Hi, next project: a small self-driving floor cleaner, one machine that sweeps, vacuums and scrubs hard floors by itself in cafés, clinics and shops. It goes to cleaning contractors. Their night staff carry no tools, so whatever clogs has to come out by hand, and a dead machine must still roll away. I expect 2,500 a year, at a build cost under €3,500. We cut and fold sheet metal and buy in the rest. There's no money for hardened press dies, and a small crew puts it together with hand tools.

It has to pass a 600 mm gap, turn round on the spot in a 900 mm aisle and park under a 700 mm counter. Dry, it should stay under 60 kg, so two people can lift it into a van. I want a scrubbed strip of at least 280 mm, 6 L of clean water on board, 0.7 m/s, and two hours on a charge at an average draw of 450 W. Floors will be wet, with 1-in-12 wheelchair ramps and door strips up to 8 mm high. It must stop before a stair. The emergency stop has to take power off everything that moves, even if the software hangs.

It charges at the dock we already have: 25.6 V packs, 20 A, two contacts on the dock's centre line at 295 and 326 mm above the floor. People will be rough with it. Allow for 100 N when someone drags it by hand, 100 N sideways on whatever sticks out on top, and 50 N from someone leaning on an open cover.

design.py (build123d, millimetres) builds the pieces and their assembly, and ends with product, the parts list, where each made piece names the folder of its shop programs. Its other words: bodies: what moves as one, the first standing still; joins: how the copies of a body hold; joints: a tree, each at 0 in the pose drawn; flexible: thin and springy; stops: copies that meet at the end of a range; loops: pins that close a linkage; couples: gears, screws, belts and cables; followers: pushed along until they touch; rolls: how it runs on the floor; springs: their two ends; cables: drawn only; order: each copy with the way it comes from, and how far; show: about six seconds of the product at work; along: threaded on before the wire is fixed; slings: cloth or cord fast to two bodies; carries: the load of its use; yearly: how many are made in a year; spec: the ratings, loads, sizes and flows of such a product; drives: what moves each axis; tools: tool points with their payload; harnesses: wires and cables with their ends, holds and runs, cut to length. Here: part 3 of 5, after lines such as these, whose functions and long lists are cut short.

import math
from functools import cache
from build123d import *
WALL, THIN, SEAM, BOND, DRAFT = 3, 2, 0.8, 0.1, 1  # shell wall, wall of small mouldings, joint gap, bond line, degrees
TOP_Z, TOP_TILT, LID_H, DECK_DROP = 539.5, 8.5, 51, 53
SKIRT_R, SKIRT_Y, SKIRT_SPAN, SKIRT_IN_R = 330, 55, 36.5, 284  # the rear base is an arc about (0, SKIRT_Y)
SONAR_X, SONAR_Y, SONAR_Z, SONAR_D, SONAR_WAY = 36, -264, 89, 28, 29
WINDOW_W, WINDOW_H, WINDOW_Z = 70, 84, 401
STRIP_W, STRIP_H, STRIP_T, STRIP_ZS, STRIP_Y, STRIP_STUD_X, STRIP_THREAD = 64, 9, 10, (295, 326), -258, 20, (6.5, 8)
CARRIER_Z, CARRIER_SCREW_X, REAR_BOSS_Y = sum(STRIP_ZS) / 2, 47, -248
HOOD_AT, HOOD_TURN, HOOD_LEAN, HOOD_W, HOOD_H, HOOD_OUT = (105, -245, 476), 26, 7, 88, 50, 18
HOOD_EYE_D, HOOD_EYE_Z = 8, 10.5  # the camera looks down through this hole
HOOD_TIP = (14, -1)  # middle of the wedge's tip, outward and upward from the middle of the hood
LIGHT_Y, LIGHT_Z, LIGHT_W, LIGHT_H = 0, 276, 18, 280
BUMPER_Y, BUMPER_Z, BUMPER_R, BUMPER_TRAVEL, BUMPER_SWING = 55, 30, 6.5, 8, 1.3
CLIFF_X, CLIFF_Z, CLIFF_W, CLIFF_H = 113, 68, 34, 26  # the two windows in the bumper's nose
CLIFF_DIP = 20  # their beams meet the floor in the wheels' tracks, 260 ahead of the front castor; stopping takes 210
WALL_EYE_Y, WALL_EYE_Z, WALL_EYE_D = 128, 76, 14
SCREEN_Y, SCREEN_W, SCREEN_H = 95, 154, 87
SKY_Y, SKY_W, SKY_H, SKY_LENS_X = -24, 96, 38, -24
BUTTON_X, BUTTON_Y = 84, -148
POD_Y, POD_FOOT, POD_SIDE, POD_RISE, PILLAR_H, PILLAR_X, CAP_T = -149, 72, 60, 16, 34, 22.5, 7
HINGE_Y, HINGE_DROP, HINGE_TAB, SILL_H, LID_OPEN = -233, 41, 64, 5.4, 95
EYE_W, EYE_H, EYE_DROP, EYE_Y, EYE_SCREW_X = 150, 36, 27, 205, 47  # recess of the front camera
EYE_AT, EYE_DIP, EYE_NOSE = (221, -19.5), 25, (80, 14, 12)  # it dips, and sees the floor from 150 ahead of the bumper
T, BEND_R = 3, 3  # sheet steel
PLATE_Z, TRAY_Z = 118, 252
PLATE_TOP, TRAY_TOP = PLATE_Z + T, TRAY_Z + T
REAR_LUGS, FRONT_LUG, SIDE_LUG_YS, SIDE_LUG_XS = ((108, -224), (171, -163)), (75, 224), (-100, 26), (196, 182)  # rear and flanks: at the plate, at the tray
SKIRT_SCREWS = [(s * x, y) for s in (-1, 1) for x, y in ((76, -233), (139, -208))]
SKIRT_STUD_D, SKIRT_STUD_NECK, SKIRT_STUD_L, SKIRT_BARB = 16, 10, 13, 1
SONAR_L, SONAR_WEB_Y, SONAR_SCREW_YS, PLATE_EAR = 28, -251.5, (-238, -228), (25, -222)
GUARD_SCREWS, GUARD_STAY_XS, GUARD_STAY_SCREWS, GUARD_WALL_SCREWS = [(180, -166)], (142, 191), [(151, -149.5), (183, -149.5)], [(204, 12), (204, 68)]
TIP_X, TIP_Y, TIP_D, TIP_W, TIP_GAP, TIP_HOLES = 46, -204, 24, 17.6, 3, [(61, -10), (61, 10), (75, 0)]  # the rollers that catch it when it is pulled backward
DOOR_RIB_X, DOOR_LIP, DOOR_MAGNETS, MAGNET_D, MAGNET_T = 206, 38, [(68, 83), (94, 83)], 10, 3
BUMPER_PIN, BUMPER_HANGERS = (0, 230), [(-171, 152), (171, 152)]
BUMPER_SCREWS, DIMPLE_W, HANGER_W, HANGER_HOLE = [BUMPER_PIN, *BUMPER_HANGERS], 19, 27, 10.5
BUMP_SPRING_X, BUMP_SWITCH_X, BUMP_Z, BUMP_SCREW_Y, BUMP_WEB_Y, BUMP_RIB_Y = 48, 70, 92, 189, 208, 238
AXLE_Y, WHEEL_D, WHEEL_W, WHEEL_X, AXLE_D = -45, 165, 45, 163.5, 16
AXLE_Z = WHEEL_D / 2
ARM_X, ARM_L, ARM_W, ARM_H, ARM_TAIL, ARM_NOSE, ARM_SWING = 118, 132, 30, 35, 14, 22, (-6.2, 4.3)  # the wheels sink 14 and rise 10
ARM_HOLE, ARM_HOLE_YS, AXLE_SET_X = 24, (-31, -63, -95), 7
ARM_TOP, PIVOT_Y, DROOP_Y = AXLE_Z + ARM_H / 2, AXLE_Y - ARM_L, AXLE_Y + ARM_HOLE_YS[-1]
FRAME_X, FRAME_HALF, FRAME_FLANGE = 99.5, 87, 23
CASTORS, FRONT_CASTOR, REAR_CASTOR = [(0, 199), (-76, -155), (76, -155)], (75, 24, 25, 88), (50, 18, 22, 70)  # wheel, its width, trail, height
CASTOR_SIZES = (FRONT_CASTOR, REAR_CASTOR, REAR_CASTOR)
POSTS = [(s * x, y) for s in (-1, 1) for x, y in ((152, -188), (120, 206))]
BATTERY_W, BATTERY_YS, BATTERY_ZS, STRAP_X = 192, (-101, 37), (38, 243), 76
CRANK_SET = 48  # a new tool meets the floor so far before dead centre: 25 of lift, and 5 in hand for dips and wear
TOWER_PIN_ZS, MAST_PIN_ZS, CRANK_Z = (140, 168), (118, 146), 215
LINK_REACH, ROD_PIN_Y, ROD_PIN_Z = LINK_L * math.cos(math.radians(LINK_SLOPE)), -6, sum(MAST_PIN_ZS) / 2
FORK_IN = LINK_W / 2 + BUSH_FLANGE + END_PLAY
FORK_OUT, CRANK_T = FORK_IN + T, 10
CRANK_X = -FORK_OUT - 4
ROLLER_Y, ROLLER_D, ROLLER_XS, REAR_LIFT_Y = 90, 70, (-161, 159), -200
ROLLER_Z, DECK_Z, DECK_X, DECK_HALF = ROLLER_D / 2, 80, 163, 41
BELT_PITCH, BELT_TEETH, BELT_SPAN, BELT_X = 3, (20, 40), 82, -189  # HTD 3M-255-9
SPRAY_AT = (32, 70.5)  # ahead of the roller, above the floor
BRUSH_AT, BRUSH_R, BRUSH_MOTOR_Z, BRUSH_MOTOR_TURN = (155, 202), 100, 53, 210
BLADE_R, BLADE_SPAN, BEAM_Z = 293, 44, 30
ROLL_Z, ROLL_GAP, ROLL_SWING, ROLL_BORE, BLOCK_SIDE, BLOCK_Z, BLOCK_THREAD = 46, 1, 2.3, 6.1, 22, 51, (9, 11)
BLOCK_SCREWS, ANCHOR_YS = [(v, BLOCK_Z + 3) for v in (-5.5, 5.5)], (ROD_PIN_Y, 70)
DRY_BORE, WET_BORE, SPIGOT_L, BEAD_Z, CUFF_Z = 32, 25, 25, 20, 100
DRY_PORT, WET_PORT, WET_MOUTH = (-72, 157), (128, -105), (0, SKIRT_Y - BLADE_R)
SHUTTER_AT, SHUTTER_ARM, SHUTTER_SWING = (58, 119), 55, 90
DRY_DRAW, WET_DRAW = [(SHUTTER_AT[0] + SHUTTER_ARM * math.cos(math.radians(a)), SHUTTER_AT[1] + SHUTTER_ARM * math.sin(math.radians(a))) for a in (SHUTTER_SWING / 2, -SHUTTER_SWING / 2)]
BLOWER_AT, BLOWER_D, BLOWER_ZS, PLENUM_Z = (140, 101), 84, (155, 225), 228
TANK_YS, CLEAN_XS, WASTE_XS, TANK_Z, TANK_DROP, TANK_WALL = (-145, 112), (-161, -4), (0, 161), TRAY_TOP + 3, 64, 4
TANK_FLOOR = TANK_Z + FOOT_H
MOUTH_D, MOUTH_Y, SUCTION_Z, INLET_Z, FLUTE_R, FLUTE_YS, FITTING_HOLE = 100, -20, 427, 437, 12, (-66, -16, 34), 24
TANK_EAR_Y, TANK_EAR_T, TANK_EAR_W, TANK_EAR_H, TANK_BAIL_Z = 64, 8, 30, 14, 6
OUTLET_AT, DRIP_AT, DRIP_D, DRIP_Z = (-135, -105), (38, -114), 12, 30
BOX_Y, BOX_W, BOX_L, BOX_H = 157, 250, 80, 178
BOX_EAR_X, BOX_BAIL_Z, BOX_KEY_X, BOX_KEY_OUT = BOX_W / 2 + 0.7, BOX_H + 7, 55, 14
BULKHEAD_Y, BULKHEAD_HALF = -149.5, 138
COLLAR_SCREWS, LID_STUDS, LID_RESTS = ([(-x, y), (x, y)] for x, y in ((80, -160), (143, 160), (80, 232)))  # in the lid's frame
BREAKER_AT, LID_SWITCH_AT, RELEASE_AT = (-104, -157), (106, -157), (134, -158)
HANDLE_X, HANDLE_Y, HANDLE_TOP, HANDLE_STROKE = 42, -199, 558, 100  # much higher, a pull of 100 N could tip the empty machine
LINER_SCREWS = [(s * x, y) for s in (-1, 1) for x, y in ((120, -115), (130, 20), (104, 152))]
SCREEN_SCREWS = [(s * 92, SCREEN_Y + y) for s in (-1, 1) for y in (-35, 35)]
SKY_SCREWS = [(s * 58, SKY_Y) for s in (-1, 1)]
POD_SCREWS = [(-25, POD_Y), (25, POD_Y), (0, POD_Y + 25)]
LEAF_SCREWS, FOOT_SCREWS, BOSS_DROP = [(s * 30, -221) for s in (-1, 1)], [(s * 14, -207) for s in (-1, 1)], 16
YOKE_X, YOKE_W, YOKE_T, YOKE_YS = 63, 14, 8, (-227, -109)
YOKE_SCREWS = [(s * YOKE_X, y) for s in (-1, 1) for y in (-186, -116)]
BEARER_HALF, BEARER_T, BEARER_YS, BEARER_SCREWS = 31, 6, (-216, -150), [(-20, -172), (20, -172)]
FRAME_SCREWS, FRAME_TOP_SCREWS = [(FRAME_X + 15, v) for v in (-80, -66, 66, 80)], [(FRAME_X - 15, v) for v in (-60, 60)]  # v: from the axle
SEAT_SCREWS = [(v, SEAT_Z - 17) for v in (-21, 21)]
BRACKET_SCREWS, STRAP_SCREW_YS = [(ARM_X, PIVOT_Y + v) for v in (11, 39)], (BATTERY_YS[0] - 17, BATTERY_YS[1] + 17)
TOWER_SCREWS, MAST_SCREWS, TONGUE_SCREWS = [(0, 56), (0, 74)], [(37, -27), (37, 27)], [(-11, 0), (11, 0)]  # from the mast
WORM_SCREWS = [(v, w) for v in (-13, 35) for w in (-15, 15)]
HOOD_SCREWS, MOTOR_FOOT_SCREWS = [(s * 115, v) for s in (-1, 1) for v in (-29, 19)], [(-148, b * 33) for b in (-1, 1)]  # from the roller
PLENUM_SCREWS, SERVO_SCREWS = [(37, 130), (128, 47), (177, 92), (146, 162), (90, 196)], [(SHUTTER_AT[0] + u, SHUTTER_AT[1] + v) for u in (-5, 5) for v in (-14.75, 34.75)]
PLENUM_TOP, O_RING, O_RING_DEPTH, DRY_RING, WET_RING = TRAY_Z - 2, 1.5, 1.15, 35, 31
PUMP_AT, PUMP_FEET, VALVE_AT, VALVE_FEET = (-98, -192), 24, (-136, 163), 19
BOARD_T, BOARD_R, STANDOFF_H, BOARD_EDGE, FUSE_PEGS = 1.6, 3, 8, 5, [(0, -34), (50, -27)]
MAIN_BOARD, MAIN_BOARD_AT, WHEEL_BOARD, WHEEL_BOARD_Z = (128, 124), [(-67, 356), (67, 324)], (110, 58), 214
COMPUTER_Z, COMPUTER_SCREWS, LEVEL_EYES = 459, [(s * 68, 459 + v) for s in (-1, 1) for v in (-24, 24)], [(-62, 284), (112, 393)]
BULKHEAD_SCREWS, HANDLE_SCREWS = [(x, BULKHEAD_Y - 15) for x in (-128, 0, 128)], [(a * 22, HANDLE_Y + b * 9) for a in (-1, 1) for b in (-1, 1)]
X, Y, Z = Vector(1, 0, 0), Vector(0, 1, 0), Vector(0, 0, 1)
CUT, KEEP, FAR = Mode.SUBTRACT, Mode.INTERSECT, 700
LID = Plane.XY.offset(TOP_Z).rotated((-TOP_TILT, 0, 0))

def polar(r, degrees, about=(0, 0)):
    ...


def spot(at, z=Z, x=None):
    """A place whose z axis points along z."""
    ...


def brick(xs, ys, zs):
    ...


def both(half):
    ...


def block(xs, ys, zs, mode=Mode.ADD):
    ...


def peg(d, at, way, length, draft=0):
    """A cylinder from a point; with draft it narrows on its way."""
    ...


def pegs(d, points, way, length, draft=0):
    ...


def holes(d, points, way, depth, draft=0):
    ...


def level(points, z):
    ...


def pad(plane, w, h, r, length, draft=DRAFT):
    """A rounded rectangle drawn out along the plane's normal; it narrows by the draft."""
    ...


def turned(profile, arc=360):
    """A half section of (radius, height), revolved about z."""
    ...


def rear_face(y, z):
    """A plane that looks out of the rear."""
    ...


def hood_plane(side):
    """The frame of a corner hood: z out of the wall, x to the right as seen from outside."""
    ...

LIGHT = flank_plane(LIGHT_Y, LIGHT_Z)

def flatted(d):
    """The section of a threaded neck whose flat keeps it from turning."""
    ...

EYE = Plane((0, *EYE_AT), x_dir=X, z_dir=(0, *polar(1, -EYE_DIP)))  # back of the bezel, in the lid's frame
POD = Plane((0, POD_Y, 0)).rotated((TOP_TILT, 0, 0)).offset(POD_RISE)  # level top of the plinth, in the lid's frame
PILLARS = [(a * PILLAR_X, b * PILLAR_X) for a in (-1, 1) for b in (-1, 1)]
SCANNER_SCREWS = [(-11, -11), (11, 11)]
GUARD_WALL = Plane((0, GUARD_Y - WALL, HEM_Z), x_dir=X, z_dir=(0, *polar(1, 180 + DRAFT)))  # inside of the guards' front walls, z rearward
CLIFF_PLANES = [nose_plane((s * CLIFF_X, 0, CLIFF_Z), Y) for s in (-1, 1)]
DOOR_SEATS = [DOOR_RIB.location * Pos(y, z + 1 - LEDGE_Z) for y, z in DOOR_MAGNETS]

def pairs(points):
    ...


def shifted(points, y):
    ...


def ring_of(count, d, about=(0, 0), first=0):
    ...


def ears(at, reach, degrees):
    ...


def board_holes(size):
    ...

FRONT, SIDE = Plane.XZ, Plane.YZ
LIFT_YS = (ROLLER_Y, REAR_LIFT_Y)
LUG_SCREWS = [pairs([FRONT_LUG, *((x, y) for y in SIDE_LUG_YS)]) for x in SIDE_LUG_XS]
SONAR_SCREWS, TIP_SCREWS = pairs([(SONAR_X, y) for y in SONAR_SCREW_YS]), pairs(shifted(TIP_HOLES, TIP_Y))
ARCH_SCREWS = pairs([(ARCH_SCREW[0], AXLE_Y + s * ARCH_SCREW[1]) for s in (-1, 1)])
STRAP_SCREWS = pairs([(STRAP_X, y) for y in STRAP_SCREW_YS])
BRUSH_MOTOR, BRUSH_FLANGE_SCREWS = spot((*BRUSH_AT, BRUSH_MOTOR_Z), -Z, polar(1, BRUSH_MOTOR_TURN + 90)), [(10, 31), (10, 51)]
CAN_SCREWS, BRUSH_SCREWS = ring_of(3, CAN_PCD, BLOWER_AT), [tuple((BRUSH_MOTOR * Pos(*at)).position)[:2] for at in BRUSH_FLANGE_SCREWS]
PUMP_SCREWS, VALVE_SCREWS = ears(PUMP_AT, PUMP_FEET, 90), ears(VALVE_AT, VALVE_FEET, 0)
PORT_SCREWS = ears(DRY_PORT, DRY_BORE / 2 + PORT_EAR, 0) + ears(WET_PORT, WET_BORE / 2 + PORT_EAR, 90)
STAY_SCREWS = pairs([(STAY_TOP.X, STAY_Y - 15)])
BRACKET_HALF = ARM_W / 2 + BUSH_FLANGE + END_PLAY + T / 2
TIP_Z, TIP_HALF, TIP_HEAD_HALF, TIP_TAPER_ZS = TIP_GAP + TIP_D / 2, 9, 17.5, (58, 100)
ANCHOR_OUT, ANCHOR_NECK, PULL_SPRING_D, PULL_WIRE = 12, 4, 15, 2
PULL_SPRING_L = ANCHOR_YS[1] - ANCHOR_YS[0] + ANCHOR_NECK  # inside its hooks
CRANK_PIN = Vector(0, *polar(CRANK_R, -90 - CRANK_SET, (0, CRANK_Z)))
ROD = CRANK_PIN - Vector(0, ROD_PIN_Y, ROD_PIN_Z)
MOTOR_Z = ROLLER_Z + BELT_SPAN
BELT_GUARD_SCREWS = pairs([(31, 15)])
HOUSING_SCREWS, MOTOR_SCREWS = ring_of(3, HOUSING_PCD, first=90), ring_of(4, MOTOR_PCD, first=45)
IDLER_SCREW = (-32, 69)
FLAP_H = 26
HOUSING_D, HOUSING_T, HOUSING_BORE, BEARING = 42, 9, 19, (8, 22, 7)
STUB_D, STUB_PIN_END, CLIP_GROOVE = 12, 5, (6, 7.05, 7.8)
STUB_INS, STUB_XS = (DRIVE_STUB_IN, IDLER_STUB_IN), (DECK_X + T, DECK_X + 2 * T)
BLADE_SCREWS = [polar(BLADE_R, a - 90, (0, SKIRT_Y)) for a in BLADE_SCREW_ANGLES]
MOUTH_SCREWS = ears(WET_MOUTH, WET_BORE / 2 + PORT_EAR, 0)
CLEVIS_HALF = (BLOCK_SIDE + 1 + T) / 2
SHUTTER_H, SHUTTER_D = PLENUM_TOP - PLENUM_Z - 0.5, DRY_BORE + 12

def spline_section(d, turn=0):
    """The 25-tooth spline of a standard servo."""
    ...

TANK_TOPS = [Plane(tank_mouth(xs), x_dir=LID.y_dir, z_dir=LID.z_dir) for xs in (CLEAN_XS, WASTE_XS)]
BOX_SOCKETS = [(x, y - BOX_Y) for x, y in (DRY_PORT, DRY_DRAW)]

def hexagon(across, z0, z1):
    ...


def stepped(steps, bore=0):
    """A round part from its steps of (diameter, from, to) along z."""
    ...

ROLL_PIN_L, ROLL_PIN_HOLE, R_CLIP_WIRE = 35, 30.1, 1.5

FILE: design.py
# ---------------------------------------------------------------- bought units
PLUGS = {"JST XH 2": (7.4, 5.8), "JST XH 3": (9.9, 5.8), "JST XH 4": (12.4, 5.8), "JST XH 5": (14.9, 5.8), "JST GH 2": (3.8, 4.3), "JST GH 3": (5.1, 4.3), "JST GH 4": (6.3, 4.3),
         "Mini-Fit 2x2": (9.7, 9.7), "Mini-Fit 2x3": (13.9, 9.7), "Micro-Fit 2x2": (7, 7), "XT60": (15.6, 8.3), "USB-C": (8.4, 2.6)}  # mouths, to the makers' sizes
SOCKETS = {  # in each unit's own frame: plug, mouth, way out, row of pins
    "pack": ("XT60", (-80, BATTERY_YS[0], 205), -Y, X), "pack data": ("JST XH 3", (-62, BATTERY_YS[0], 170), -Y, X),
    "worm": ("JST XH 5", (0, 22, -33), -Z, Y), "roller": ("Mini-Fit 2x2", (31, 0, -50), X, Z), "brush": ("JST XH 2", (0, 85, -36), -Z, X),
    "blower": ("Mini-Fit 2x3", (0, -45, -14), -Y, X), "servo": ("JST XH 3", (0, 30, -30), Y, X),
    "pump": ("JST XH 2", (26, 0, 37), Z, X), "valve": ("JST XH 2", (0, 12, 38), Y, X), "contact": ("JST GH 2", (0, 0, 33), Z, X), "sonar": ("JST GH 3", (0, 0, -SONAR_L), -Z, X),
    "barrel": ("JST GH 3", (0, 0, 33), Z, X), "push-in": ("JST GH 3", (0, 0, -16), -Z, X), "light": ("JST GH 3", (0, -70, -10), -Z, X),
    "stop": ("JST XH 4", (0, 0, -26), -Z, X), "power": ("JST XH 2", (0, 0, -24), -Z, X),
    "dock eye": ("JST GH 4", (0, 0, -8), -Z, X), "corner eye": ("JST GH 4", (0, 0, -20), -Z, X), "front eye": ("JST GH 4", (18, 0, -6), -Z, X),
    "top eye": ("JST GH 4", (14, SKY_H / 2, -12), Y, X), "scanner": ("JST GH 4", (0, 0, 0), -Z, X),
    "hub in": ("USB-C", (70, -52, -22), -Y, X), "hub top": ("JST GH 4", (-14, -52, -22), -Y, X), "hub scanner": ("JST GH 4", (-45, -52, -22), -Y, X), "hub front": ("JST GH 4", (-10, 52, -22), Y, X),
    "computer supply": ("Micro-Fit 2x2", (62, -20, 13), X, Y), "computer lid": ("USB-C", (62, 2, 13), X, Y), "computer right": ("JST GH 4", (62, 20, 13), X, Y),
    "computer left": ("JST GH 4", (-62, 20, 13), -X, Y), "computer dock": ("JST GH 4", (0, -30, 18), -Y, X),
}


def sockets(*prefixes):
    for name, (plug, at, out, row) in SOCKETS.items():
        if name.startswith(prefixes):
            add(pad(Plane(at, x_dir=row, z_dir=-out), *PLUGS[plug], 0.5, 2.5, 0), mode=CUT)


HUB_LEAD, SIPES = 36, 30


def make_hub_stator():
    """Axle, flange, spring-applied brake and windings; z runs outward from the face of the arm."""
    with BuildPart() as stator:
        add(stepped([(AXLE_D - 0.03, -ARM_W + 1, 0), (48, 0, 8), (84, 8, 23), (20, 23, 49), (112, 25, 47)]))
        add(pad(Plane.XY, 2 * HUB_LEAD, 16, 5, 7, 0))  # the lead comes out in front, and the brake's release cable goes in behind
        block((AXLE_D / 2 - 2, AXLE_D), both(AXLE_D), (-ARM_W, -2), CUT)
    return stator.part


HUB_IN = WHEEL_X - WHEEL_W / 2 - ARM_X - ARM_W / 2


def make_hub_rotor():
    with BuildPart() as rotor:
        pegs(132, [(0, 0, HUB_IN + 2)], Z, WHEEL_W - 3)
        chamfer(rotor.edges().filter_by(GeomType.CIRCLE), 2)
        for d, z, depth in ((85, 0, 23.2), (20.1, 0, 49.2), (113, 24.8, 22.4)):
            holes(d, [(0, 0, z)], Z, depth)
        holes(7, level(ring_of(6, 121), HUB_IN + WHEEL_W - 1), -Z, 1.5)
    return rotor.part


def make_tyre():
    with BuildPart() as tyre:
        pegs(WHEEL_D, [(0, 0, HUB_IN)], Z, WHEEL_W)
        fillet(tyre.edges().filter_by(GeomType.CIRCLE), 7)
        holes(132, [(0, 0, 0)], Z, 60)
        for z in (HUB_IN + WHEEL_W / 3, HUB_IN + 2 * WHEEL_W / 3):
            add(turned([(AXLE_Z - 2, z - 1), (AXLE_Z + 1, z - 1.5), (AXLE_Z + 1, z + 1.5), (AXLE_Z - 2, z + 1)]), mode=CUT)
        for k, z in enumerate((HUB_IN + WHEEL_W / 6, HUB_IN + 5 * WHEEL_W / 6)):  # sipes wipe the film of water away
            with Locations((0, 0, z)), PolarLocations(AXLE_Z, SIPES, k * 180 / SIPES):
                Box(3.4, 1.5, WHEEL_W / 3, mode=CUT)
    return tyre.part


def castor_axle(d, wide, trail, high):
    return Vector(trail, 0, d / 2 - high)


def make_castor_head():
    return stepped([(17, -8.4, -6.4), (12, -6.4, -4), (36, -4, 0), (10, 0, 15)])


def make_castor_fork(size):
    (x, _, z), half = castor_axle(*size), size[1] / 2 + 2
    with BuildPart() as fork:
        with BuildSketch(FRONT) as leg:
            Polygon((-12.5, -4.2), (x - 5, z - 7), (x + 10, z - 7), (12.5, -4.2), align=None)
            fillet(leg.vertices().group_by(Axis.Y)[0], 5)
        extrude(amount=half + 2, both=True)
        block(both(50), both(half), (-FAR, -6.2), CUT)
        pegs(36, [(0, 0, -6.2)], Z, 2)
        pegs(6, [(x, -half - 4, z)], Y, 2 * half + 8)
        holes(12.2, [(0, 0, 0)], -Z, 7)
    return fork.part


def make_castor_wheel(size):
    (d, wide, *_), axle = size, castor_axle(*size)
    with BuildPart() as wheel:
        pegs(d, [axle - Y * wide / 2], Y, wide)
        fillet(wheel.edges().filter_by(GeomType.CIRCLE), wide / 5)
        pegs(14, [axle - Y * (wide / 2 + 1.8)], Y, wide + 3.6)
        holes(6.2, [axle - Y * wide], Y, 2 * wide)
    return wheel.part


def make_battery():
    with BuildPart() as pack:
        block(both(BATTERY_W / 2), BATTERY_YS, BATTERY_ZS)
        fillet(pack.edges(), 5)
        sockets("pack")
    return pack.part


def worm_motor():
    """The shaft points along z, and the motor lies along y."""
    with BuildPart() as motor:
        add(pad(Plane((0, 11, -33)), 40, 58, 3, 33, 0))
        pegs(31.5, [(0, 40, -16.5)], Y, 52)
        pegs(13, [(0, 0, 0)], Z, 1)
        holes(8.1, [(0, 0, 1)], -Z, 30)
        holes(4, [(w, v, 0) for v, w in WORM_SCREWS], -Z, 6)
    return motor.part


def make_worm_motor():
    with BuildPart() as motor:
        add(worm_motor())
        sockets("worm")
    return motor.part


def make_d_shaft(d, inside, out, flat):
    with BuildPart() as shaft:
        pegs(d, [(0, 0, -inside)], Z, inside + out)
        chamfer(shaft.edges().filter_by(GeomType.CIRCLE), 0.4)
        block((d * 3 / 8, d), both(d), (out - flat, out), CUT)
    return shaft.part


def make_roller_motor():
    with BuildPart() as motor:
        add(stepped([(57, -66, 0), (20, 0, 2)]))
        block((25, 31), both(6), (-56, -44))
        sockets("roller")
        holes(8.1, [(0, 0, -25)], Z, 30)
        holes(4, level(MOTOR_SCREWS, 0), -Z, 7)
    return motor.part


def make_brush_motor():
    with BuildPart() as motor:
        add(worm_motor())
        block(both(5), (81, 89), (-36, -30))
        sockets("brush")
    return motor.part


BRUSH_SHAFT = (8, 28.9, 20, 15)  # diameter, length inside, length outside, flat


def make_brush_motor_shaft():
    with BuildPart() as shaft:
        add(make_d_shaft(*BRUSH_SHAFT))
        holes(4, [(0, 0, BRUSH_SHAFT[2])], -Z, 8)
    return shaft.part


PITCH_DS = [n * BELT_PITCH / math.pi for n in BELT_TEETH]


def make_pulley(size, bore):
    """Drawn to the tips of its teeth; z = 0 is the middle of the belt."""
    d = PITCH_DS[size]
    with BuildPart() as pulley:
        add(stepped([(bore + 10, -13, -6.2), (d + 4, -6.2, -5), (d - 0.76, -5, 5), (d + 4, 5, 6.2)], bore))
        holes(4, [(0, 0, -9.6)], X, 12)
    return pulley.part


def make_belt():
    with BuildPart() as belt:
        for grow, mode in ((0.82, Mode.ADD), (-0.38, CUT)):
            small, large = (d / 2 + grow for d in PITCH_DS)
            lean = math.degrees(math.acos((large - small) / BELT_SPAN))
            with BuildSketch():
                with BuildLine():
                    ThreePointArc(polar(large, lean), (-large, 0), polar(large, -lean))
                    ThreePointArc(*(polar(small, a, (BELT_SPAN, 0)) for a in (-lean, 0, lean)))
                    for a in (-lean, lean):
                        Line(polar(large, a), polar(small, a, (BELT_SPAN, 0)))
                make_face()
            extrude(amount=4.5, both=True, mode=mode)
    return belt.part


def make_roller_core():
    with BuildPart() as core:
        add(stepped([(36, *ROLLER_XS)]))
        for s, x, reach in zip((-1, 1), STUB_XS, STUB_INS):  # push fits for the stubs, with slots for their cross pins
            holes(STUB_D - 0.04, [(0, 0, s * x)], -Z * s, reach + 0.5)
            block(both(9.5), both(1.55), (s * DECK_X, s * (x - reach + STUB_PIN_END - 2)), CUT)
    return core.part


def make_roller_bristles():
    """Eight rows in a V whose ends lead, so that it works the dirt toward the hose."""
    with BuildPart() as bristles:
        with BuildSketch() as rows:
            Circle(20)
            with PolarLocations(18, 8):
                Rectangle(ROLLER_D / 2 - 18.2, 6, align=(Align.MIN, Align.CENTER))
        left, right = (Solid.extrude_linear_with_rotation(rows.sketch.face(), (0, 0, 0), Z * run, -run / 3) for x in ROLLER_XS for run in [abs(x - DRY_PORT[0]) - 1])
        with Locations((0, 0, DRY_PORT[0])):
            add([right, left.mirror(Plane.XY)])
        holes(36, [(0, 0, ROLLER_XS[0])], Z, 2 * DECK_X)
    return bristles.part


def make_side_brush():
    """Its hub stays above the bumper's lower edge, and its screw 20 above the floor, so that only tufts meet a sill of 8; they are drawn as the floor bends them.
    A D bore drives it, and a thumb screw holds it. It stands still while the robot scrubs."""
    seat = BRUSH_MOTOR_Z - BRUSH_SHAFT[2]
    with BuildSketch(FRONT.offset(-2)) as tuft:
        with BuildLine():
            FilletPolyline((10, seat + 3), (38, 1.2), (BRUSH_R, 1.2), radius=45)
        trace(line_width=2)
    with BuildPart() as brush:
        add(turned([(0, seat - T), (13, seat - T), (15, seat + 5), (9, seat + 11), (0, seat + 11)]))
        with PolarLocations(0, 12):
            add(Solid.extrude(tuft.sketch.face(), -Y * 4))
        add(peg(8.1, (0, 0, seat), Z, 20) & brick((-5, 3.05), both(5), (0, FAR)), mode=CUT)
        holes(4.5, [(0, 0, 0)], Z, seat)
    return brush.part


def make_blower():
    """z = 0 at its top; air enters at the neck and leaves under the motor."""
    with BuildPart() as blower:
        add(stepped([(BLOWER_D, BLOWER_ZS[0] - BLOWER_ZS[1], 0), (36, 0, 5)]))
        block(both(8), (-45, -40), (-20, -8))
        sockets("blower")
        for d, z, depth in ((32, 5, 8), (78, -2, 18)):
            holes(d, [(0, 0, z)], -Z, depth)
        holes(10, level(ring_of(8, 54), -19), -Z, 60)
        holes(8.1, [(0, 0, -19)], -Z, 35)
    return blower.part

def make_impeller():
    with BuildPart() as impeller:
        add(stepped([(8, -53, -8), (68, -15, -13)]))
        with Locations((0, 0, -8.5)), PolarLocations(21, 9):
            Box(24, 1.2, 9, rotation=(0, 0, 40))
    return impeller.part


def make_servo():
    with BuildPart() as servo:
        add(pad(Plane((0, 10, -37)), 20, 40, 1.5, 37, 0))
        add(pad(Plane((0, 10, -12.5)), 18, 55, 1.5, 2.5, 0))
        holes(3.4, [(x - SHUTTER_AT[0], y - SHUTTER_AT[1], -13) for x, y in SERVO_SCREWS], Z, 3)  # eyelets on 49.5 x 10
        holes(6, [(0, 0, 0)], -Z, 10)
        sockets("servo")
    return servo.part


def make_servo_spline():
    with BuildPart() as spline:
        with BuildSketch():
            spline_section(5.9)
        extrude(amount=5)
        pegs(5.9, [(0, 0, 0)], -Z, 9.9)
        holes(3, [(0, 0, 5)], -Z, 6)
    return spline.part


DRY_RUN = [(DRY_PORT[0], ROLLER_Y, CUFF_Z), (DRY_PORT[0], ROLLER_Y, 149), (*DRY_PORT, 200), (*DRY_PORT, TRAY_Z - WALL)]
WET_RUN = [(*WET_MOUTH, BEAM_Z + T + WALL), (*WET_MOUTH, 178), (112, -208, 178), (*WET_PORT, 184), (*WET_PORT, TRAY_Z - WALL)]


def make_hose(bore, run):
    with BuildPart() as hose:
        with BuildLine() as path:
            FilletPolyline(*run, radius=1.5 * bore)
        with BuildSketch(Plane(run[0])):
            Circle(bore / 2 + 2.5)
            Circle(bore / 2, mode=CUT)  # the cuffs stretch over the beads of their spigots
        sweep(path=path.wire())
    return hose.part


PUMP_PORTS, VALVE_PORTS, ELBOW_PORT, PROBE_PORT = [(-26, 10, 46), (-26, -10, 46)], [(-7, 0, 60), (7, 0, 60)], (18, 0, 11), (0, 0, -20)  # in, out


def make_pump():
    with BuildPart() as pump:
        add(pad(Plane.XY, 26, 2 * PUMP_FEET + 10, 4, T, 0))
        block(both(10), both(12), (0, 12))
        pegs(30, [(-12, 0, 20)], X, 50)
        add(pad(Plane((-12, 0, 20), x_dir=Y, z_dir=-X), 36, 36, 6, 24, 0))
        pegs(10, PUMP_PORTS, -Z, 10)
        holes(4.5, level(ears((0, 0), PUMP_FEET, 90), 0), Z, T)
        block((21, 31), both(4), (33, 37))
        sockets("pump")
    return pump.part


def make_water_valve():
    with BuildPart() as valve:
        add(pad(Plane.XY, 2 * VALVE_FEET + 10, 20, 4, T, 0))
        add(pad(Plane.XY, 26, 24, 3, 52, 0))
        pegs(10, VALVE_PORTS, -Z, 8)
        holes(4.5, level(ears((0, 0), VALVE_FEET, 0), 0), Z, T)
        sockets("valve")
    return valve.part


def make_tank_probe():
    """Its head clamps the mat to the tray; its stem lifts the poppet in the clean tank's outlet, and seals there on its own O-ring."""
    with BuildPart() as probe:
        add(stepped([(13, PROBE_PORT[2], -12), (16, -12, 0), (22, 0, 3), (9.9, 3, 18)]))
        chamfer(probe.edges().sort_by(Axis.Z)[-1], 2)
        holes(4, [(0, 0, -FAR)], Z, 2 * FAR)
    return probe.part


def make_hose_elbow():
    with BuildPart() as elbow:
        add(stepped([(8, -10, 0), (13, 0, 18)]))
        pegs(11, [(0, 0, 11)], X, 18)
        holes(4, [(0, 0, -10)], Z, 23)
        holes(4, [(0, 0, 11)], X, 18)
    return elbow.part


def make_strainer():
    """It pushes into a rubber grommet, and pulls out by its flange to be rinsed. Its poppet lies 8 inside, where no floor reaches it; poppet and mesh are left out"""
    with BuildPart() as strainer:
        add(stepped([(30, -2.8, -0.5), (20, -0.5, 7), (18, 0, 34)]))
        pegs(20.8, [(0, 0, 7)], Z, 4, 15)
        holes(10, [(0, 0, -FAR)], Z, 2 * FAR)
        holes(14, [(0, 0, -2.8)], Z, 2, 45)
    return strainer.part


FLOAT_OFFSET, FLOAT_D, FLOAT_SEAT, FLOAT_SEAT_Z, FLOAT_RISE, FLOAT_SOCKET = 52, 32, 24, 1.5, 30, 12
FLOAT_Z = FLOAT_SEAT_Z - math.sqrt(FLOAT_D ** 2 - FLOAT_SEAT ** 2) / 2 - FLOAT_RISE


def make_float_cage():
    """z = 0 at the end of the suction pipe. Its duct slopes with the tank's roof, 15 under it, so that it lifts off the pipe and leaves by the mouth.
    The air draws the ball onto its seat with the water about 30 under it, just above the level sensor; the screen round the cage is left out"""
    cage, floor = (0, -FLOAT_OFFSET), FLOAT_Z - FLOAT_D / 2
    duct = Plane((0, -FLOAT_OFFSET / 2, 0.5), x_dir=X, z_dir=LID.z_dir)
    with BuildPart() as valve:
        add(pad(duct, 39, 40 + FLOAT_OFFSET, 19, 19, 0))
        pegs(DRY_BORE + 4, [(0, 0, -FLOAT_SOCKET)], Z, FLOAT_SOCKET + 2)
        pegs(36.5, [(*cage, floor - 1.5)], Z, 11 - floor)
        add(pad(duct.offset(1.5), 36, 37 + FLOAT_OFFSET, 17.5, 16, 0), mode=CUT)
        add(stepped([(DRY_BORE + 2, -5, 1.5)], DRY_BORE - 4))  # the pipe ends against this ring
        holes(DRY_BORE - 0.08, [(0, 0, 0)], -Z, FLOAT_SOCKET)  # the socket as the pipe stretches it
        holes(DRY_BORE - 4, [(0, 0, 0)], Z, 2)
        holes(FLOAT_D + 0.6, [(*cage, floor)], Z, FLOAT_SEAT_Z - floor)
        with Locations((*cage, floor + 6)), PolarLocations(0, 2, 45, 180):
            Box(38, 21, FLOAT_SEAT_Z - floor - 7.5, align=(Align.CENTER, Align.CENTER, Align.MIN), mode=CUT)
        holes(FLOAT_SEAT, [(*cage, FLOAT_SEAT_Z)], Z, 9)
        holes(4, level(ring_of(4, 20, cage), floor), -Z, 2)
    return valve.part


def make_float_ball():
    with BuildPart() as ball:
        Sphere(FLOAT_D / 2)
    return ball.part


def make_inlet_elbow():
    """It throws the water against the tank's rear wall, away from the float."""
    with BuildPart() as elbow:
        with BuildLine() as path:
            FilletPolyline((0, 0, -12), (0, 0, 17), (22, 0, 17), radius=16)
        with BuildSketch(Plane.XY.offset(-12)):
            Circle(WET_BORE / 2 + 2)
            Circle(WET_BORE / 2 - 1, mode=CUT)
        sweep(path=path.wire())
        holes(WET_BORE - 0.08, [(0, 0, 0)], -Z, 12)  # the socket as the pipe stretches it
    return elbow.part


BREAKER_STUDS = [(s * 6.5, -7, -36) for s in (-1, 1)]


def make_breaker():
    """z = 0 at the panel's back; its button is drawn pushed in"""
    with BuildPart() as breaker:
        add(pad(Plane.XY.offset(-41), 24, 14, 2, 41, 0))
        add(stepped([(10, 0, 9), (6, 9, 14), (8, 14, 19)]))
        holes(4, BREAKER_STUDS, Y, 8)
    return breaker.part


def make_cliff_sensor():
    """The two lips of its sleeve take the bumper's wall between them."""
    with BuildPart() as sensor:
        add(pad(Plane.XY.offset(-16), CLIFF_W + 0.4, CLIFF_H + 0.4, 3.2, 16, 0))
        add(pad(Plane.XY, CLIFF_W + 3, CLIFF_H + 3, 4.5, 1, 0))
        add(pad(Plane((0, 0, -WALL - 0.3), x_dir=X, z_dir=-Z), CLIFF_W + 2.6, CLIFF_H + 2.6, 4.3, 4, 15))
        add(pad(Plane.XY.offset(-8), CLIFF_W - 6, CLIFF_H - 10, 2, 10, 0).split(Plane((0, 0, -3)).rotated((CLIFF_DIP, 0, 0))), mode=CUT)
        sockets("push-in")
    return sensor.part


def make_barrel_sensor(d):
    """z = 0 at its sensing face."""
    with BuildPart() as sensor:
        add(stepped([(d, 0, 30), (d - 1.2, 30, 33)]))
        sockets("barrel")
    return sensor.part


PLUNGER_OUT, RELEASE_L = BUMPER_TRAVEL + 2, 38


def make_bump_switch():
    """z = 0 where the plunger leaves it."""
    with BuildPart() as switch:
        add(stepped([(8, 0, 30), (6.8, 30, 33)]))
        holes(4.06, [(0, 0, 0)], Z, 2 * PLUNGER_OUT)
        sockets("contact")
    return switch.part


def make_bump_plunger():
    with BuildPart() as plunger:
        add(stepped([(4, *both(PLUNGER_OUT))]))
        fillet(plunger.edges().sort_by(Axis.Z)[0], 1.5)
    return plunger.part


def make_release_body():
    """z = 0 on the collar's deck."""
    with BuildPart() as body:
        extrude(flatted(16), amount=-12)
        add(stepped([(7, -RELEASE_L, -30), (13, -30, -12), (22, 0, 2)]))
        holes(8.06, [(0, 0, 2)], -Z, 20)
    return body.part


def make_release_knob():
    with BuildPart() as knob:
        add(stepped([(8, -17.9, 2.1), (20, 2.1, 5)]))
        add(pad(Plane.XY.offset(5), 6, 24, 2.5, 12, 3))
    return knob.part


def make_sonar():
    with BuildPart() as sonar:
        add(stepped([(SONAR_D + 0.6, -SONAR_L, -16), (SONAR_D, -16, 0)]))
        fillet(sonar.edges().sort_by(Axis.Z)[-1], 1.2)
        add(turned([(8, -0.6), (8.8, -0.6), (8.8, 0), (8, 0)]), mode=CUT)
        sockets("sonar")
    return sonar.part


def make_wall_sensor():
    with BuildPart() as sensor:
        pegs(WALL_EYE_D + 0.5, [(0, 0, -16)], Z, 16)
        fillet(sensor.edges().sort_by(Axis.Z)[-1], 2)
        holes(6, [(0, 0, 0)], -Z, 0.6)
        sockets("push-in")
    return sensor.part


def make_light_strip():
    with BuildPart() as strip:
        block(both(10), both(LIGHT_H / 2), (-6.6, -4.6))
        block(both(3.5), (-73, -67), (-10, -6.6))
        sockets("light")
    return strip.part


def make_dock_camera():
    with BuildPart() as camera:
        add(pad(Plane.XY.offset(-THIN), 2 * CARRIER_SCREW_X + 10, 30, 3, THIN, 0))
        add(pad(Plane.XY.offset(-8), 32, 28, 2, 12, 0))
        pegs(14, [(0, 0, 4)], Z, 8)
        holes(3.4, [(s * CARRIER_SCREW_X, 0, 0) for s in (-1, 1)], -Z, THIN)
        sockets("dock eye")
    return camera.part


def make_corner_camera():
    with BuildPart() as camera:
        add(pad(Plane.XY.offset(-20), 20, 12, 2, 20, 0))
        pegs(7, [(0, -5, HOOD_EYE_Z + THIN - HOOD_OUT)], -Y, 2.5)
        sockets("corner eye")
    return camera.part


def make_front_camera():
    wide, high, nose = EYE_NOSE
    with BuildPart() as camera:
        add(pad(Plane.XY.offset(-6), 104, high, 6, 6, 0))
        add(pad(Plane.XY, wide, high, 6, nose, 0))
        holes(3, [(s * EYE_SCREW_X, 0, 0) for s in (-1, 1)], -Z, 6)
        pegs(10, [(x, 0, nose) for x in (-30, -10, 10, 30)], Z, 0.7)
        sockets("front eye")
    return camera.part


def make_display():
    with BuildPart() as display:
        add(pad(Plane.XY.offset(-BOSS_DROP - THIN), 196, 84, 4, THIN, 0))
        add(pad(Plane.XY.offset(-30), 168, 104, 4, 22, 0))
        add(pad(Plane.XY.offset(-8), SCREEN_W, SCREEN_H, 1, 6, 0))
        holes(3.4, level(shifted(SCREEN_SCREWS, -SCREEN_Y), -BOSS_DROP), -Z, THIN)
        sockets("hub")
    return display.part


def make_display_glass():
    with BuildPart() as glass:
        add(pad(Plane.XY.offset(-2), SCREEN_W, SCREEN_H, 1, 2, 0))
    return glass.part


def make_top_camera():
    with BuildPart() as camera:
        with BuildSketch(Plane.XY.offset(-1)):
            SlotOverall(SKY_W, SKY_H)
        extrude(amount=-BOSS_DROP)
        add(pad(Plane.XY.offset(-BOSS_DROP - THIN), 126, 20, 4, THIN, 0))
        with BuildSketch(Plane.XY.offset(-1)):  # its face lies at the bottom of a trough
            SlotOverall(SKY_W - 3, SKY_H - 3)
        extrude(amount=-7, taper=15, mode=CUT)
        add(Pos(X=SKY_LENS_X) * turned([(5, -11), (14, -8), (5, -8)]), mode=CUT)
        add(Pos(X=SKY_LENS_X) * turned([(0, -8), (5, -8), (5, -5), (3, -3.5), (0, -3)]))
        holes(3.4, level(shifted(SKY_SCREWS, -SKY_Y), -BOSS_DROP), -Z, THIN)
        sockets("top eye")
    return camera.part


def make_scanner_base():
    with BuildPart() as base:
        add(pad(Plane.XY, 42, 42, 12, 10, 0))
        holes(3, level(SCANNER_SCREWS, 0), Z, 6)
        holes(10.1, [(0, 0, 10)], -Z, 6)
        sockets("scanner")
    return base.part


def make_scanner_head():
    with BuildPart() as head:
        add(stepped([(10, 4.1, 10.3), (42, 10.3, PILLAR_H - 2)]))
        fillet(head.edges().sort_by(Axis.Z)[-1], 2)
        holes(8, [(s * 7, 16, 21) for s in (-1, 1)], Y, 10)
    return head.part


def make_stop_body():
    with BuildPart() as body:
        add(stepped([(15.6, -26, -14), (16, -14, 0), (23, 0, 2.5)]))
        holes(10.1, [(0, 0, 2.5)], -Z, 15)
        sockets("stop")
    return body.part


def make_stop_head():
    with BuildPart() as head:
        add(stepped([(10, -8, 5.5), (30, 5.5, 16)]))
        fillet(head.edges().sort_by(Axis.Z)[-1], 4)
        holes(16, [(0, 0, 16)], -Z, 1.2, 45)
    return head.part


def make_power_body():
    with BuildPart() as body:
        add(stepped([(18, -24, -14), (19, -14, 0), (23, 0, 1.5)]))
        chamfer(body.edges().sort_by(Axis.Z)[-1], 0.8)
        holes(16.1, [(0, 0, 1.5)], -Z, 8)
        sockets("power")
    return body.part


def make_computer():
    with BuildPart() as computer:
        add(pad(Plane.XY, 146, 60, 3, T, 0))
        add(pad(Plane.XY, 124, 60, 3, 24, 0))
        for x in range(-56, 57, 8):
            block((x - 1, x + 1), both(28), (24, 32))
        holes(4.5, [(x, z - COMPUTER_Z, 0) for x, z in COMPUTER_SCREWS], Z, T)
        sockets("computer")
    return computer.part


GUIDE_TOP = 519
HANDLE_TUBES = [(s * HANDLE_X, 0) for s in (-1, 1)]


def make_handle_guide():
    with BuildPart() as guide:
        add(pad(Plane.XY.offset(TRAY_TOP), 2 * HANDLE_X + 24, 32, 6, T, 0))
        pegs(18, level(HANDLE_TUBES, TRAY_TOP), Z, GUIDE_TOP - TRAY_TOP)
        holes(16, level(HANDLE_TUBES, TRAY_TOP + T), Z, HANDLE_STROKE + 15)
        holes(14.2, level(HANDLE_TUBES, TRAY_TOP + T), Z, FAR)
        holes(5.5, level(shifted(HANDLE_SCREWS, -HANDLE_Y), TRAY_TOP), Z, T)
    return guide.part


def make_handle_slide():
    with BuildPart() as slide:
        pegs(14, level(HANDLE_TUBES, TRAY_TOP + T), Z, HANDLE_TOP - TRAY_TOP - T)
        pegs(15.9, level(HANDLE_TUBES, TRAY_TOP + T), Z, 15)
        block(both(HANDLE_X), both(2), (HANDLE_TOP - 8, HANDLE_TOP - 1))
        holes(11, level(HANDLE_TUBES, TRAY_TOP), Z, HANDLE_TOP - TRAY_TOP - 15)
        holes(4, level(HANDLE_TUBES, HANDLE_TOP), -Z, 10)
    return slide.part


def make_hinge_foot():
    """The origin of both leaves is on the axis."""
    deck, front = HINGE_DROP - DECK_DROP - WALL, FOOT_SCREWS[0][1] - HINGE_Y
    with BuildPart() as leaf:
        pegs(10, [(-9, 0, 0)], X, 18)
        block(both(9), (0, 6), both(2.5))
        block(both(22), (5.5, front - 4.5), both(2.5))
        block(both(22), (front - 9, front - 4.5), (deck, 0))
        block(both(22), (front - 9, front + 9), (deck, deck + 2 * T))
        block(both(6), (12.6, front - 8), (-8.55, 0))  # the open lid's tab rests on this
        holes(6.04, [(-9, 0, 0)], X, 18)
        holes(4.5, level(shifted(FOOT_SCREWS, -HINGE_Y), deck), Z, 2 * T)
    return leaf.part


def make_hinge_leaf():
    top = HINGE_DROP - BOSS_DROP - YOKE_T
    with BuildPart() as leaf:
        pegs(6, [(-22, 0, 0)], X, 44)
        for s in (-1, 1):
            pegs(10, [(s * 9.1, 0, 0)], X * s, 20.9)
            add(brick((s * 9.1, s * 22), both(2.5), (0, top + 0.5)).rotate(Axis.X, -28))
        block(both(36), (6, 17), (top - T, top))
        holes(4.5, level(shifted(LEAF_SCREWS, -HINGE_Y), top), -Z, T)
    return leaf.part


def make_standoff():
    with BuildPart() as standoff:
        add(hexagon(5.5, 0, STANDOFF_H))
        pegs(3, [(0, 0, 0)], -Z, 4)
        holes(3, [(0, 0, STANDOFF_H)], -Z, 6)
    return standoff.part


def make_dust_bag():
    with BuildPart() as bag:
        add(pad(Plane((-22, 0, 6)), 192, 70, 21, BOX_H - 15, 0))
        add(pad(Plane((-22, 0, 8)), 191, 69, 20.5, BOX_H - 17.5, 0), mode=CUT)
        holes(DRY_BORE - 1, [(*BOX_SOCKETS[0], 0)], Z, 10)
    return bag.part


def make_filter():
    with BuildPart() as cartridge:
        with BuildSketch():
            Polygon(*[polar(20.5 - 3 * (k % 2), k * 9) for k in range(40)], align=None)
        extrude(amount=165)
        add(stepped([(42, 0, 6)]))
        holes(DRY_BORE - 1, [(0, 0, 0)], Z, 162)
    return cartridge.part


# ---------------------------------------------------------------- places
SIDES = {"left": -1, "right": 1}
TOOLS = dict(zip(("deck", "squeegee"), LIFT_YS))
HERE, ON_LID, DECK = Location(), LID.location, Pos(Y=ROLLER_Y)
ON_POD, HINGE = ON_LID * POD.location, ON_LID * Pos(0, HINGE_Y, -HINGE_DROP)
ABOUT_AXLE = [Pos(Y=AXLE_Y) * Rot(Z=turn) for turn in (180, 0)]
HUBS = [spot((s * (ARM_X + ARM_W / 2), AXLE_Y, AXLE_Z), X * s, Y) for s in (-1, 1)]
SWIVELS = [spot((*at, size[3]), x=-Y) for at, size in zip(CASTORS, CASTOR_SIZES)]
WORMS = [spot((-FORK_IN, y, CRANK_Z), -X, Z) for y in LIFT_YS]
WORM_SHAFTS, CRANKS = ([spot((x, y, CRANK_Z), -X, Z) * Rot(Z=CRANK_SET) for y in LIFT_YS] for x in (-FORK_IN, CRANK_X))
RODS = [spot(CRANK_PIN + Vector(CRANK_X - CRANK_T - 0.5, y, 0), -X, ROD) for y in LIFT_YS]
FLAP = Pos(0, ROLLER_Y, ROLLER_Z) * Rot(X=-2) * spot((0, -ROLLER_D / 2 - 3, FLAP_H / 2 - ROLLER_Z), Y, X)
DRY_PORTS, WET_PORTS = [spot((*DRY_PORT, TRAY_Z), -Z, X)], [Pos(*WET_MOUTH, BEAM_Z + T), spot((*WET_PORT, TRAY_Z), -Z, Y)]
ROLLER = spot((0, ROLLER_Y, ROLLER_Z), X, Z)
STUBS = [spot((s * x, ROLLER_Y, ROLLER_Z), X * s, Z) for s, x in zip((-1, 1), STUB_XS)]
HOUSINGS = [spot((s * x, ROLLER_Y, ROLLER_Z), X * s, Y * s) for s, x in zip((-1, 1), STUB_XS)]
ROLLER_MOTOR = spot((-DECK_X, ROLLER_Y, MOTOR_Z), -X, Z)
PULLEYS = [spot((BELT_X, ROLLER_Y, z), -X, Z) for z in (MOTOR_Z, ROLLER_Z)]
SPRAY_ENDS = [spot((s * (DECK_X + T), ROLLER_Y + SPRAY_AT[0], SPRAY_AT[1]), X * s, Z) for s in (-1, 1)]
REAR_LIFT, FLOAT = Pos(Y=REAR_LIFT_Y), Pos(*WET_DRAW, SUCTION_Z)
ROLL_PIN = REAR_LIFT * spot((0, CLEVIS_HALF + T / 2, ROLL_Z), Y, -X)
ANCHORS = [REAR_LIFT * spot((FORK_OUT, v, ROD_PIN_Z), X, Y) for v in ANCHOR_YS]
PULL_SPRING = REAR_LIFT * spot((FORK_OUT + ANCHOR_OUT, (sum(ANCHOR_YS) - PULL_SPRING_L) / 2, ROD_PIN_Z), Y)
UNDER_FLANGE = ON_LID * Pos(Z=-DECK_DROP - WALL - T)
BREAKER, LID_SWITCH = UNDER_FLANGE * Pos(*BREAKER_AT), UNDER_FLANGE * spot((*LID_SWITCH_AT, T + 0.5), -Z)
SERVO, BLOWER, DUST_BOX = Pos(*SHUTTER_AT, PLENUM_Z), Pos(*BLOWER_AT, BLOWER_ZS[1]), Pos(0, BOX_Y, TANK_Z)
SHUTTER = SERVO * Pos(Z=SHUTTER_H + 0.5) * Rot(Z=-SHUTTER_SWING / 2)
BAILS = {**{name: top.location * Pos(Z=TANK_BAIL_Z) * Rot(X=-3.6) for name, top in zip(("clean", "waste"), TANK_TOPS)}, "box": DUST_BOX * Pos(Z=BOX_BAIL_Z) * Rot(Z=180)}
LIGHTS = [spot((s * LIGHT.origin.X, LIGHT_Y, LIGHT_Z), out, Z.cross(out)) for s in (-1, 1) for out in [Vector(s * LIGHT.z_dir.X, LIGHT.z_dir.Y, LIGHT.z_dir.Z)]]
HOODS = [hood_plane(s).location for s in (-1, 1)]
CORNER_EYES = [at * Pos(s * HOOD_TIP[0], HOOD_TIP[1], HOOD_OUT - THIN) for s, at in zip((-1, 1), HOODS)]
FRONT_EYE, DOCK_EYE = ON_LID * EYE.location, rear_face(REAR_BOSS_Y, WINDOW_Z).location
SONARS = [rear_face(SKIRT_Y - SKIRT_R + 0.4, SONAR_Z).location * Pos(X=s * SONAR_X) for s in (-1, 1)]
WALL_EYES = [spot((s * 219, WALL_EYE_Y, WALL_EYE_Z), X * s) for s in (-1, 1)]
BUMP_SWITCHES = [spot((s * BUMP_SWITCH_X, BUMP_RIB_Y - PLUNGER_OUT, BUMP_Z), -Y) for s in (-1, 1)]  # they open after 2
RELEASES = [ON_LID * Pos(*at, -DECK_DROP) for at in pairs([RELEASE_AT])]
TIP_AXLES = [spot((s * TIP_X, TIP_Y, TIP_Z), -X * s) for s in (-1, 1)]
CLIFFS = [window.location for window in CLIFF_PLANES]
LEVELS = [spot((x, TANK_YS[0] - 0.5, z), -Y) for x, z in LEVEL_EYES]
BULKHEAD_BACK = BULKHEAD_Y - T / 2
MAIN_BOARDS = [rear_face(BULKHEAD_BACK - STANDOFF_H, z).location * Pos(X=x) for x, z in MAIN_BOARD_AT]
WHEEL_BOARDS = [at * spot((FRAME_X + T / 2 + STANDOFF_H, 0, WHEEL_BOARD_Z), X, Y) for at in ABOUT_AXLE]
COMPUTER = rear_face(BULKHEAD_BACK, COMPUTER_Z).location
STOP, POWER = (ON_LID * Pos(s * BUTTON_X, BUTTON_Y) for s in (1, -1))
DISPLAY, TOP_EYE = ON_LID * Pos(Y=SCREEN_Y), ON_LID * Pos(Y=SKY_Y)
PUMP, VALVE, PROBE, STRAINER = Pos(*PUMP_AT, PLATE_TOP), Pos(*VALVE_AT, PLATE_TOP), Pos(*OUTLET_AT, TANK_Z), Pos(*OUTLET_AT, TANK_FLOOR)
ARM_GRIP, LIFT_GRIP = 2 * BRACKET_HALF + T, 2 * FORK_OUT


def down(points, z, at=HERE):
    """Places of screws whose heads bear on z from above."""
    return [at * Pos(x, y, z) for x, y in points]


def up(points, z, at=HERE):
    return [at * spot((x, y, z), -Z) for x, y in points]


# Small parts by the job that they do: piece, body, places.
# Side frames and guard stays are bolted through with lock nuts; wheel pivots and battery straps go into weld nuts. All other machine and set screws come with
# a dry nylon patch, and no liquid locker is used; where they are tapped into 3 mm sheet, they engage four turns. Flange screws on plastic get 0.6 N m.
SMALL = {
    "strut stud": ("Stud M10", "frame", down(CASTORS, PLATE_TOP + 14)),
    "post feet": ("Screw M6x16", "frame", up(POSTS, PLATE_Z)),
    "post tops": ("Screw M6x16", "frame", down(POSTS + CASTORS, TRAY_TOP)),
    "frame feet": ("Screw M5x14", "frame", down(pairs(shifted(FRAME_SCREWS, AXLE_Y)), PLATE_TOP + T)),
    "guard stays": ("Screw M5x14", "frame", up(pairs(GUARD_STAY_SCREWS), PLATE_Z - T)),
    "tip legs": ("Screw M5x6", "frame", up(TIP_SCREWS, PLATE_Z - T)),
    "tip axles": ("Long shoulder screw", "frame", TIP_AXLES),
    "tip nuts": ("Lock nut M5", "frame", [at * spot((0, 0, -T), -Z, X) for at in TIP_AXLES]),
    "frame tops": ("Screw M5x6", "frame", down(pairs(shifted(FRAME_TOP_SCREWS, AXLE_Y)), TRAY_TOP)),
    "seats": ("Screw M5x6", "frame", [at * spot((FRAME_X + 1.5 * T, v, z), X) for at in ABOUT_AXLE for v, z in SEAT_SCREWS]),
    "brackets": ("Screw M5x14", "frame", down(pairs(BRACKET_SCREWS), PLATE_TOP)),
    "straps": ("Screw M5x14", "frame", up(STRAP_SCREWS, PLATE_Z - T)),
    "towers": ("Screw M5x6", "frame", up([p for y in LIFT_YS for p in shifted(TOWER_SCREWS, y)], PLATE_Z)),
    "uprights": ("Screw M5x6", "frame", down(BULKHEAD_SCREWS + STAY_SCREWS, TRAY_TOP + T)),
    "handle foot": ("Screw M5x6", "frame", down(HANDLE_SCREWS, TRAY_TOP + T)),
    "deck mast": ("Screw M5x6", "deck", down(pairs(MAST_SCREWS), DECK_Z + 2 * T, DECK)),
    "brush bracket": ("Screw M5x6", "frame", down(BRUSH_SCREWS, PLATE_TOP)),
    "clevis": ("Screw M5x6", "squeegee beam", up(TONGUE_SCREWS, BEAM_Z, REAR_LIFT)),
    "roll block": ("Screw M4x10", "squeegee", [REAR_LIFT * spot((s * FORK_OUT, v, z), X * s) for s in (-1, 1) for v, z in BLOCK_SCREWS]),
    "roll pin": ("Squeegee pin", "squeegee beam", [ROLL_PIN]),
    "roll clip": ("R-clip", "squeegee beam", [ROLL_PIN * Pos(Z=-ROLL_PIN_HOLE)]),
    "on the plate": ("Flange screw M4x6", "frame", down(ARCH_SCREWS + CAN_SCREWS + PUMP_SCREWS + VALVE_SCREWS, PLATE_TOP + T)),
    "under the tray": ("Flange screw M4x6", "frame", up(PORT_SCREWS, TRAY_Z - T)),
    "plenum": ("Flange screw M4x8", "frame", up(PLENUM_SCREWS, PLENUM_TOP - WALL)),
    "lower lugs": ("Flange screw M4x6", "frame", up(LUG_SCREWS[0], PLATE_Z - T)),
    "upper lugs": ("Flange screw M4x6", "frame", down(LUG_SCREWS[1], TRAY_TOP + T)),
    "rear lugs": ("Thumb screw", "frame", down(pairs(REAR_LUGS[1:]), TRAY_TOP + T)),
    "guard ledges": ("Flange screw M4x6", "frame", up(pairs(GUARD_SCREWS), PLATE_Z - WALL)),
    "guard walls": ("Flange screw M4x6", "frame", up(pairs(GUARD_WALL_SCREWS), -WALL, GUARD_WALL.location)),
    "skirt studs": ("Screw M4x16", "frame", up(SKIRT_SCREWS, PLATE_Z - SKIRT_STUD_L)),
    "sonar brackets": ("Screw M4x6", "frame", up(SONAR_SCREWS, PLATE_Z - T)),
    "bumper brackets": ("Screw M4x6", "frame", up(pairs([(x, BUMP_SCREW_Y) for x in (BUMP_SWITCH_X, BUMP_SPRING_X)]), PLATE_Z - T)),
    "computer": ("Screw M4x6", "frame", [spot((x, BULKHEAD_BACK - T, z), -Y) for x, z in COMPUTER_SCREWS]),
    "motor foot": ("Screw M4x6", "deck", down(MOTOR_FOOT_SCREWS, DECK_Z + 2 * T, DECK)),
    "squeegee port": ("Flange screw M4x6", "squeegee beam", down(MOUTH_SCREWS, BEAM_Z + T + WALL)),
    "roller motor": ("Screw M4x8", "deck", down(MOTOR_SCREWS, T, ROLLER_MOTOR)),
    "collar": ("Flange screw M4x8", "frame", down(COLLAR_SCREWS, -DECK_DROP, ON_LID)),
    "blade": ("Screw M4x10", "squeegee beam", up(pairs(BLADE_SCREWS), BEAM_Z - WALL - T)),
    "bearer": ("Screw M4x8", "frame", down(BEARER_SCREWS, -DECK_DROP - WALL, ON_LID)),
    "yoke": ("Screw M4x16", "lid", up(YOKE_SCREWS, -BOSS_DROP - YOKE_T, ON_LID)),
    "hinge foot": ("Screw M4x16", "frame", down(FOOT_SCREWS, T - DECK_DROP, ON_LID)),
    "hinge leaf": ("Screw M4x10", "lid", up(LEAF_SCREWS, -BOSS_DROP - YOKE_T - T, ON_LID)),
    "grip": ("Screw M4x10", "handle", down(shifted(HANDLE_TUBES, HANDLE_Y), HANDLE_TOP + WALL)),
    "strips": ("Screw M4x8", "frame", [spot((s * STRIP_STUD_X, STRIP_Y + WALL, z), Y) for z in STRIP_ZS for s in (-1, 1)]),
    "strip sleeves": ("Contact sleeve", "frame", [spot((s * STRIP_STUD_X, STRIP_Y, z), Y) for z in STRIP_ZS for s in (-1, 1)]),  # the ring terminals clamp on brass
    "dry ring": ("O-ring 35", "frame", [DRY_PORTS[0] * Pos(Z=O_RING_DEPTH / 2)]),
    "mouth ring": ("O-ring 31", "squeegee beam", [WET_PORTS[0] * Pos(Z=O_RING_DEPTH / 2)]),
    "wet ring": ("O-ring 31", "frame", [WET_PORTS[1] * Pos(Z=O_RING_DEPTH / 2)]),
    "belt guard": ("Screw M3x6", "deck", down(BELT_GUARD_SCREWS, WALL, HOUSINGS[0])),
    "plate nuts": ("Weld nut", "frame", down(BUMPER_SCREWS + STRAP_SCREWS, PLATE_TOP)),
    "lid studs": ("Ball stud", "frame", down(LID_STUDS, -DECK_DROP, ON_LID)),
    "lid catches": ("Catch grommet", "lid", up(LID_STUDS, 5 - LID_H - THIN, ON_LID)),
    "breaker": ("Screw M4x8", "frame", [BREAKER * spot(Vector(at) - Y, -Y) for at in BREAKER_STUDS]),
    "lid inserts": ("Insert", "lid", up(YOKE_SCREWS, -BOSS_DROP, ON_LID)),
    "side brush": ("Thumb screw", "side brush", down([(0, 0)], BRUSH_SHAFT[2] + T, BRUSH_MOTOR)),
    "brush motor": ("Screw M4x8", "frame", down([(w, v) for v, w in WORM_SCREWS], T, BRUSH_MOTOR)),

    "drive housing": ("Screw M3x12", "deck", down(HOUSING_SCREWS, HOUSING_T, HOUSINGS[0])),
    "idler housing": ("Screw M3x12", "deck", down(HOUSING_SCREWS, HOUSING_T, HOUSINGS[1])),
    "idler plate": ("Thumb screw", "deck", [DECK * spot((STUB_XS[1], *IDLER_SCREW), X)]),
    "rib magnets": ("Magnet", "bumper", DOOR_SEATS),
    "door magnets": ("Magnet", "bumper", [at * spot((0, 0, 2 * MAGNET_T), -Z) for at in DOOR_SEATS]),
    "lid magnet": ("Magnet", "lid", up([LID_SWITCH_AT], 5 - LID_H - THIN, ON_LID)),
    "shutter": ("Screw M3x6", "shutter", down([(0, 0)], 7, SERVO)),
    "scanner": ("Screw M3x6", "lid", up(SCANNER_SCREWS, -THIN, ON_POD)),
    "front camera": ("Screw M3x6", "lid", down(pairs([(EYE_SCREW_X, 0)]), THIN, FRONT_EYE)),
    "pillars": ("Pillar screw", "lid", up(PILLARS, -THIN, ON_POD)),
    "hood": ("Tapping screw 13", "deck", down(HOOD_SCREWS, DECK_Z + T, DECK)),
    "pod": ("Tapping screw 13", "lid", up(POD_SCREWS, -2 * WALL, ON_LID)),
    "screen": ("Tapping screw 9", "lid", up(SCREEN_SCREWS + SKY_SCREWS, -BOSS_DROP - THIN, ON_LID)),
    "liner": ("Tapping screw 9", "lid", up(LINER_SCREWS, 5 - LID_H - THIN, ON_LID)),
    "servo": ("Tapping screw 9", "frame", up(SERVO_SCREWS, PLENUM_Z - 12.5)),
    "rear shell": ("Tapping screw 9", "frame", [spot((s * CARRIER_SCREW_X, REAR_BOSS_Y + THIN, z), Y) for s in (-1, 1) for z in (CARRIER_Z, WINDOW_Z)]),
    "bumper pin": ("Short shoulder screw", "frame", up([BUMPER_PIN], PLATE_Z)),
    "bumper hangers": ("Hanger screw", "frame", up(BUMPER_HANGERS, PLATE_Z)),
    "spring pegs": ("Spring peg", "frame", [spot((s * BUMP_SPRING_X, BUMP_WEB_Y - T, BUMP_Z), -Y) for s in (-1, 1)]),
    "switch nuts": ("Nut M8", "frame", [spot((s * BUMP_SWITCH_X, BUMP_WEB_Y, BUMP_Z), Y, Z) for s in (-1, 1)]),
    "lid switch nut": ("Nut M8", "frame", up([LID_SWITCH_AT], 0, UNDER_FLANGE)),
    "level nuts": ("Nut M12", "frame", [spot((x, BULKHEAD_BACK, z), -Y, X) for x, z in LEVEL_EYES]),
    "motor pulley": ("Set screw M4", "roller motor", [PULLEYS[0] * spot((8, 0, -9.6), X)]),
    "roller pulley": ("Set screw M4", "roller", [PULLEYS[1] * spot((9, 0, -9.6), X)]),
    "bar pins": ("Bar pin", "axle", down(pairs([(ARM_X, PIVOT_Y)]), AXLE_Z - ARM_H / 2)),
    "stub pins": ("Cross pin", "roller", [at * spot((-9, 0, STUB_PIN_END - reach), X) for at, reach in zip(STUBS, STUB_INS)]),
    "stub clips": ("Clip 6", "roller", [at * Pos(Z=CLIP_GROOVE[1]) for at in STUBS]),
}
for job in ("frame feet", "guard stays"):
    SMALL[f"{job} nuts"] = ("Lock nut M5", "frame", [at * spot((0, 0, -2 * T), -Z, X) for at in SMALL[job][2]])
for body, at in zip(("squeegee", "frame"), ANCHORS):
    SMALL[f"{body} anchor"] = ("Spring anchor", body, [at])
    SMALL[f"{body} anchor nut"] = ("Lock nut M5", body, [at * spot((0, 0, -T), -Z, X)])
for job, places, size in (("main", MAIN_BOARDS, MAIN_BOARD), ("wheel", WHEEL_BOARDS, WHEEL_BOARD)):
    SMALL[f"{job} standoffs"] = ("Standoff", "frame", [p for at in places for p in down(board_holes(size), -STANDOFF_H, at)])
    SMALL[f"{job} boards"] = ("Screw M3x6", "frame", [p for at in places for p in down(board_holes(size), BOARD_T, at)])
for side, s in SIDES.items():
    SMALL[f"{side} bushes"] = ("Bar bush", "frame", [spot((s * ARM_X + e * (BRACKET_HALF - T / 2), PIVOT_Y, AXLE_Z), -X * e) for e in (-1, 1)])
    SMALL[f"{side} bracket nuts"] = ("Weld nut", "frame", up([(s * x, y) for x, y in BRACKET_SCREWS], PLATE_Z - T))
    SMALL[f"{side} axle"] = ("Set screw M8", "axle", [spot((s * ARM_X + e * AXLE_SET_X, AXLE_Y + AXLE_D / 2 + 10, AXLE_Z), Y) for e in (-1, 1)])
    SMALL[f"{side} pin"] = ("Arm pin", "frame", [spot((s * (ARM_X + ARM_GRIP / 2), DROOP_Y, AXLE_Z), X * s)])
    SMALL[f"{side} clip"] = ("Clip 8", "frame", [spot((s * (ARM_X - ARM_GRIP / 2 - 0.2), DROOP_Y, AXLE_Z), -X * s, Y)])
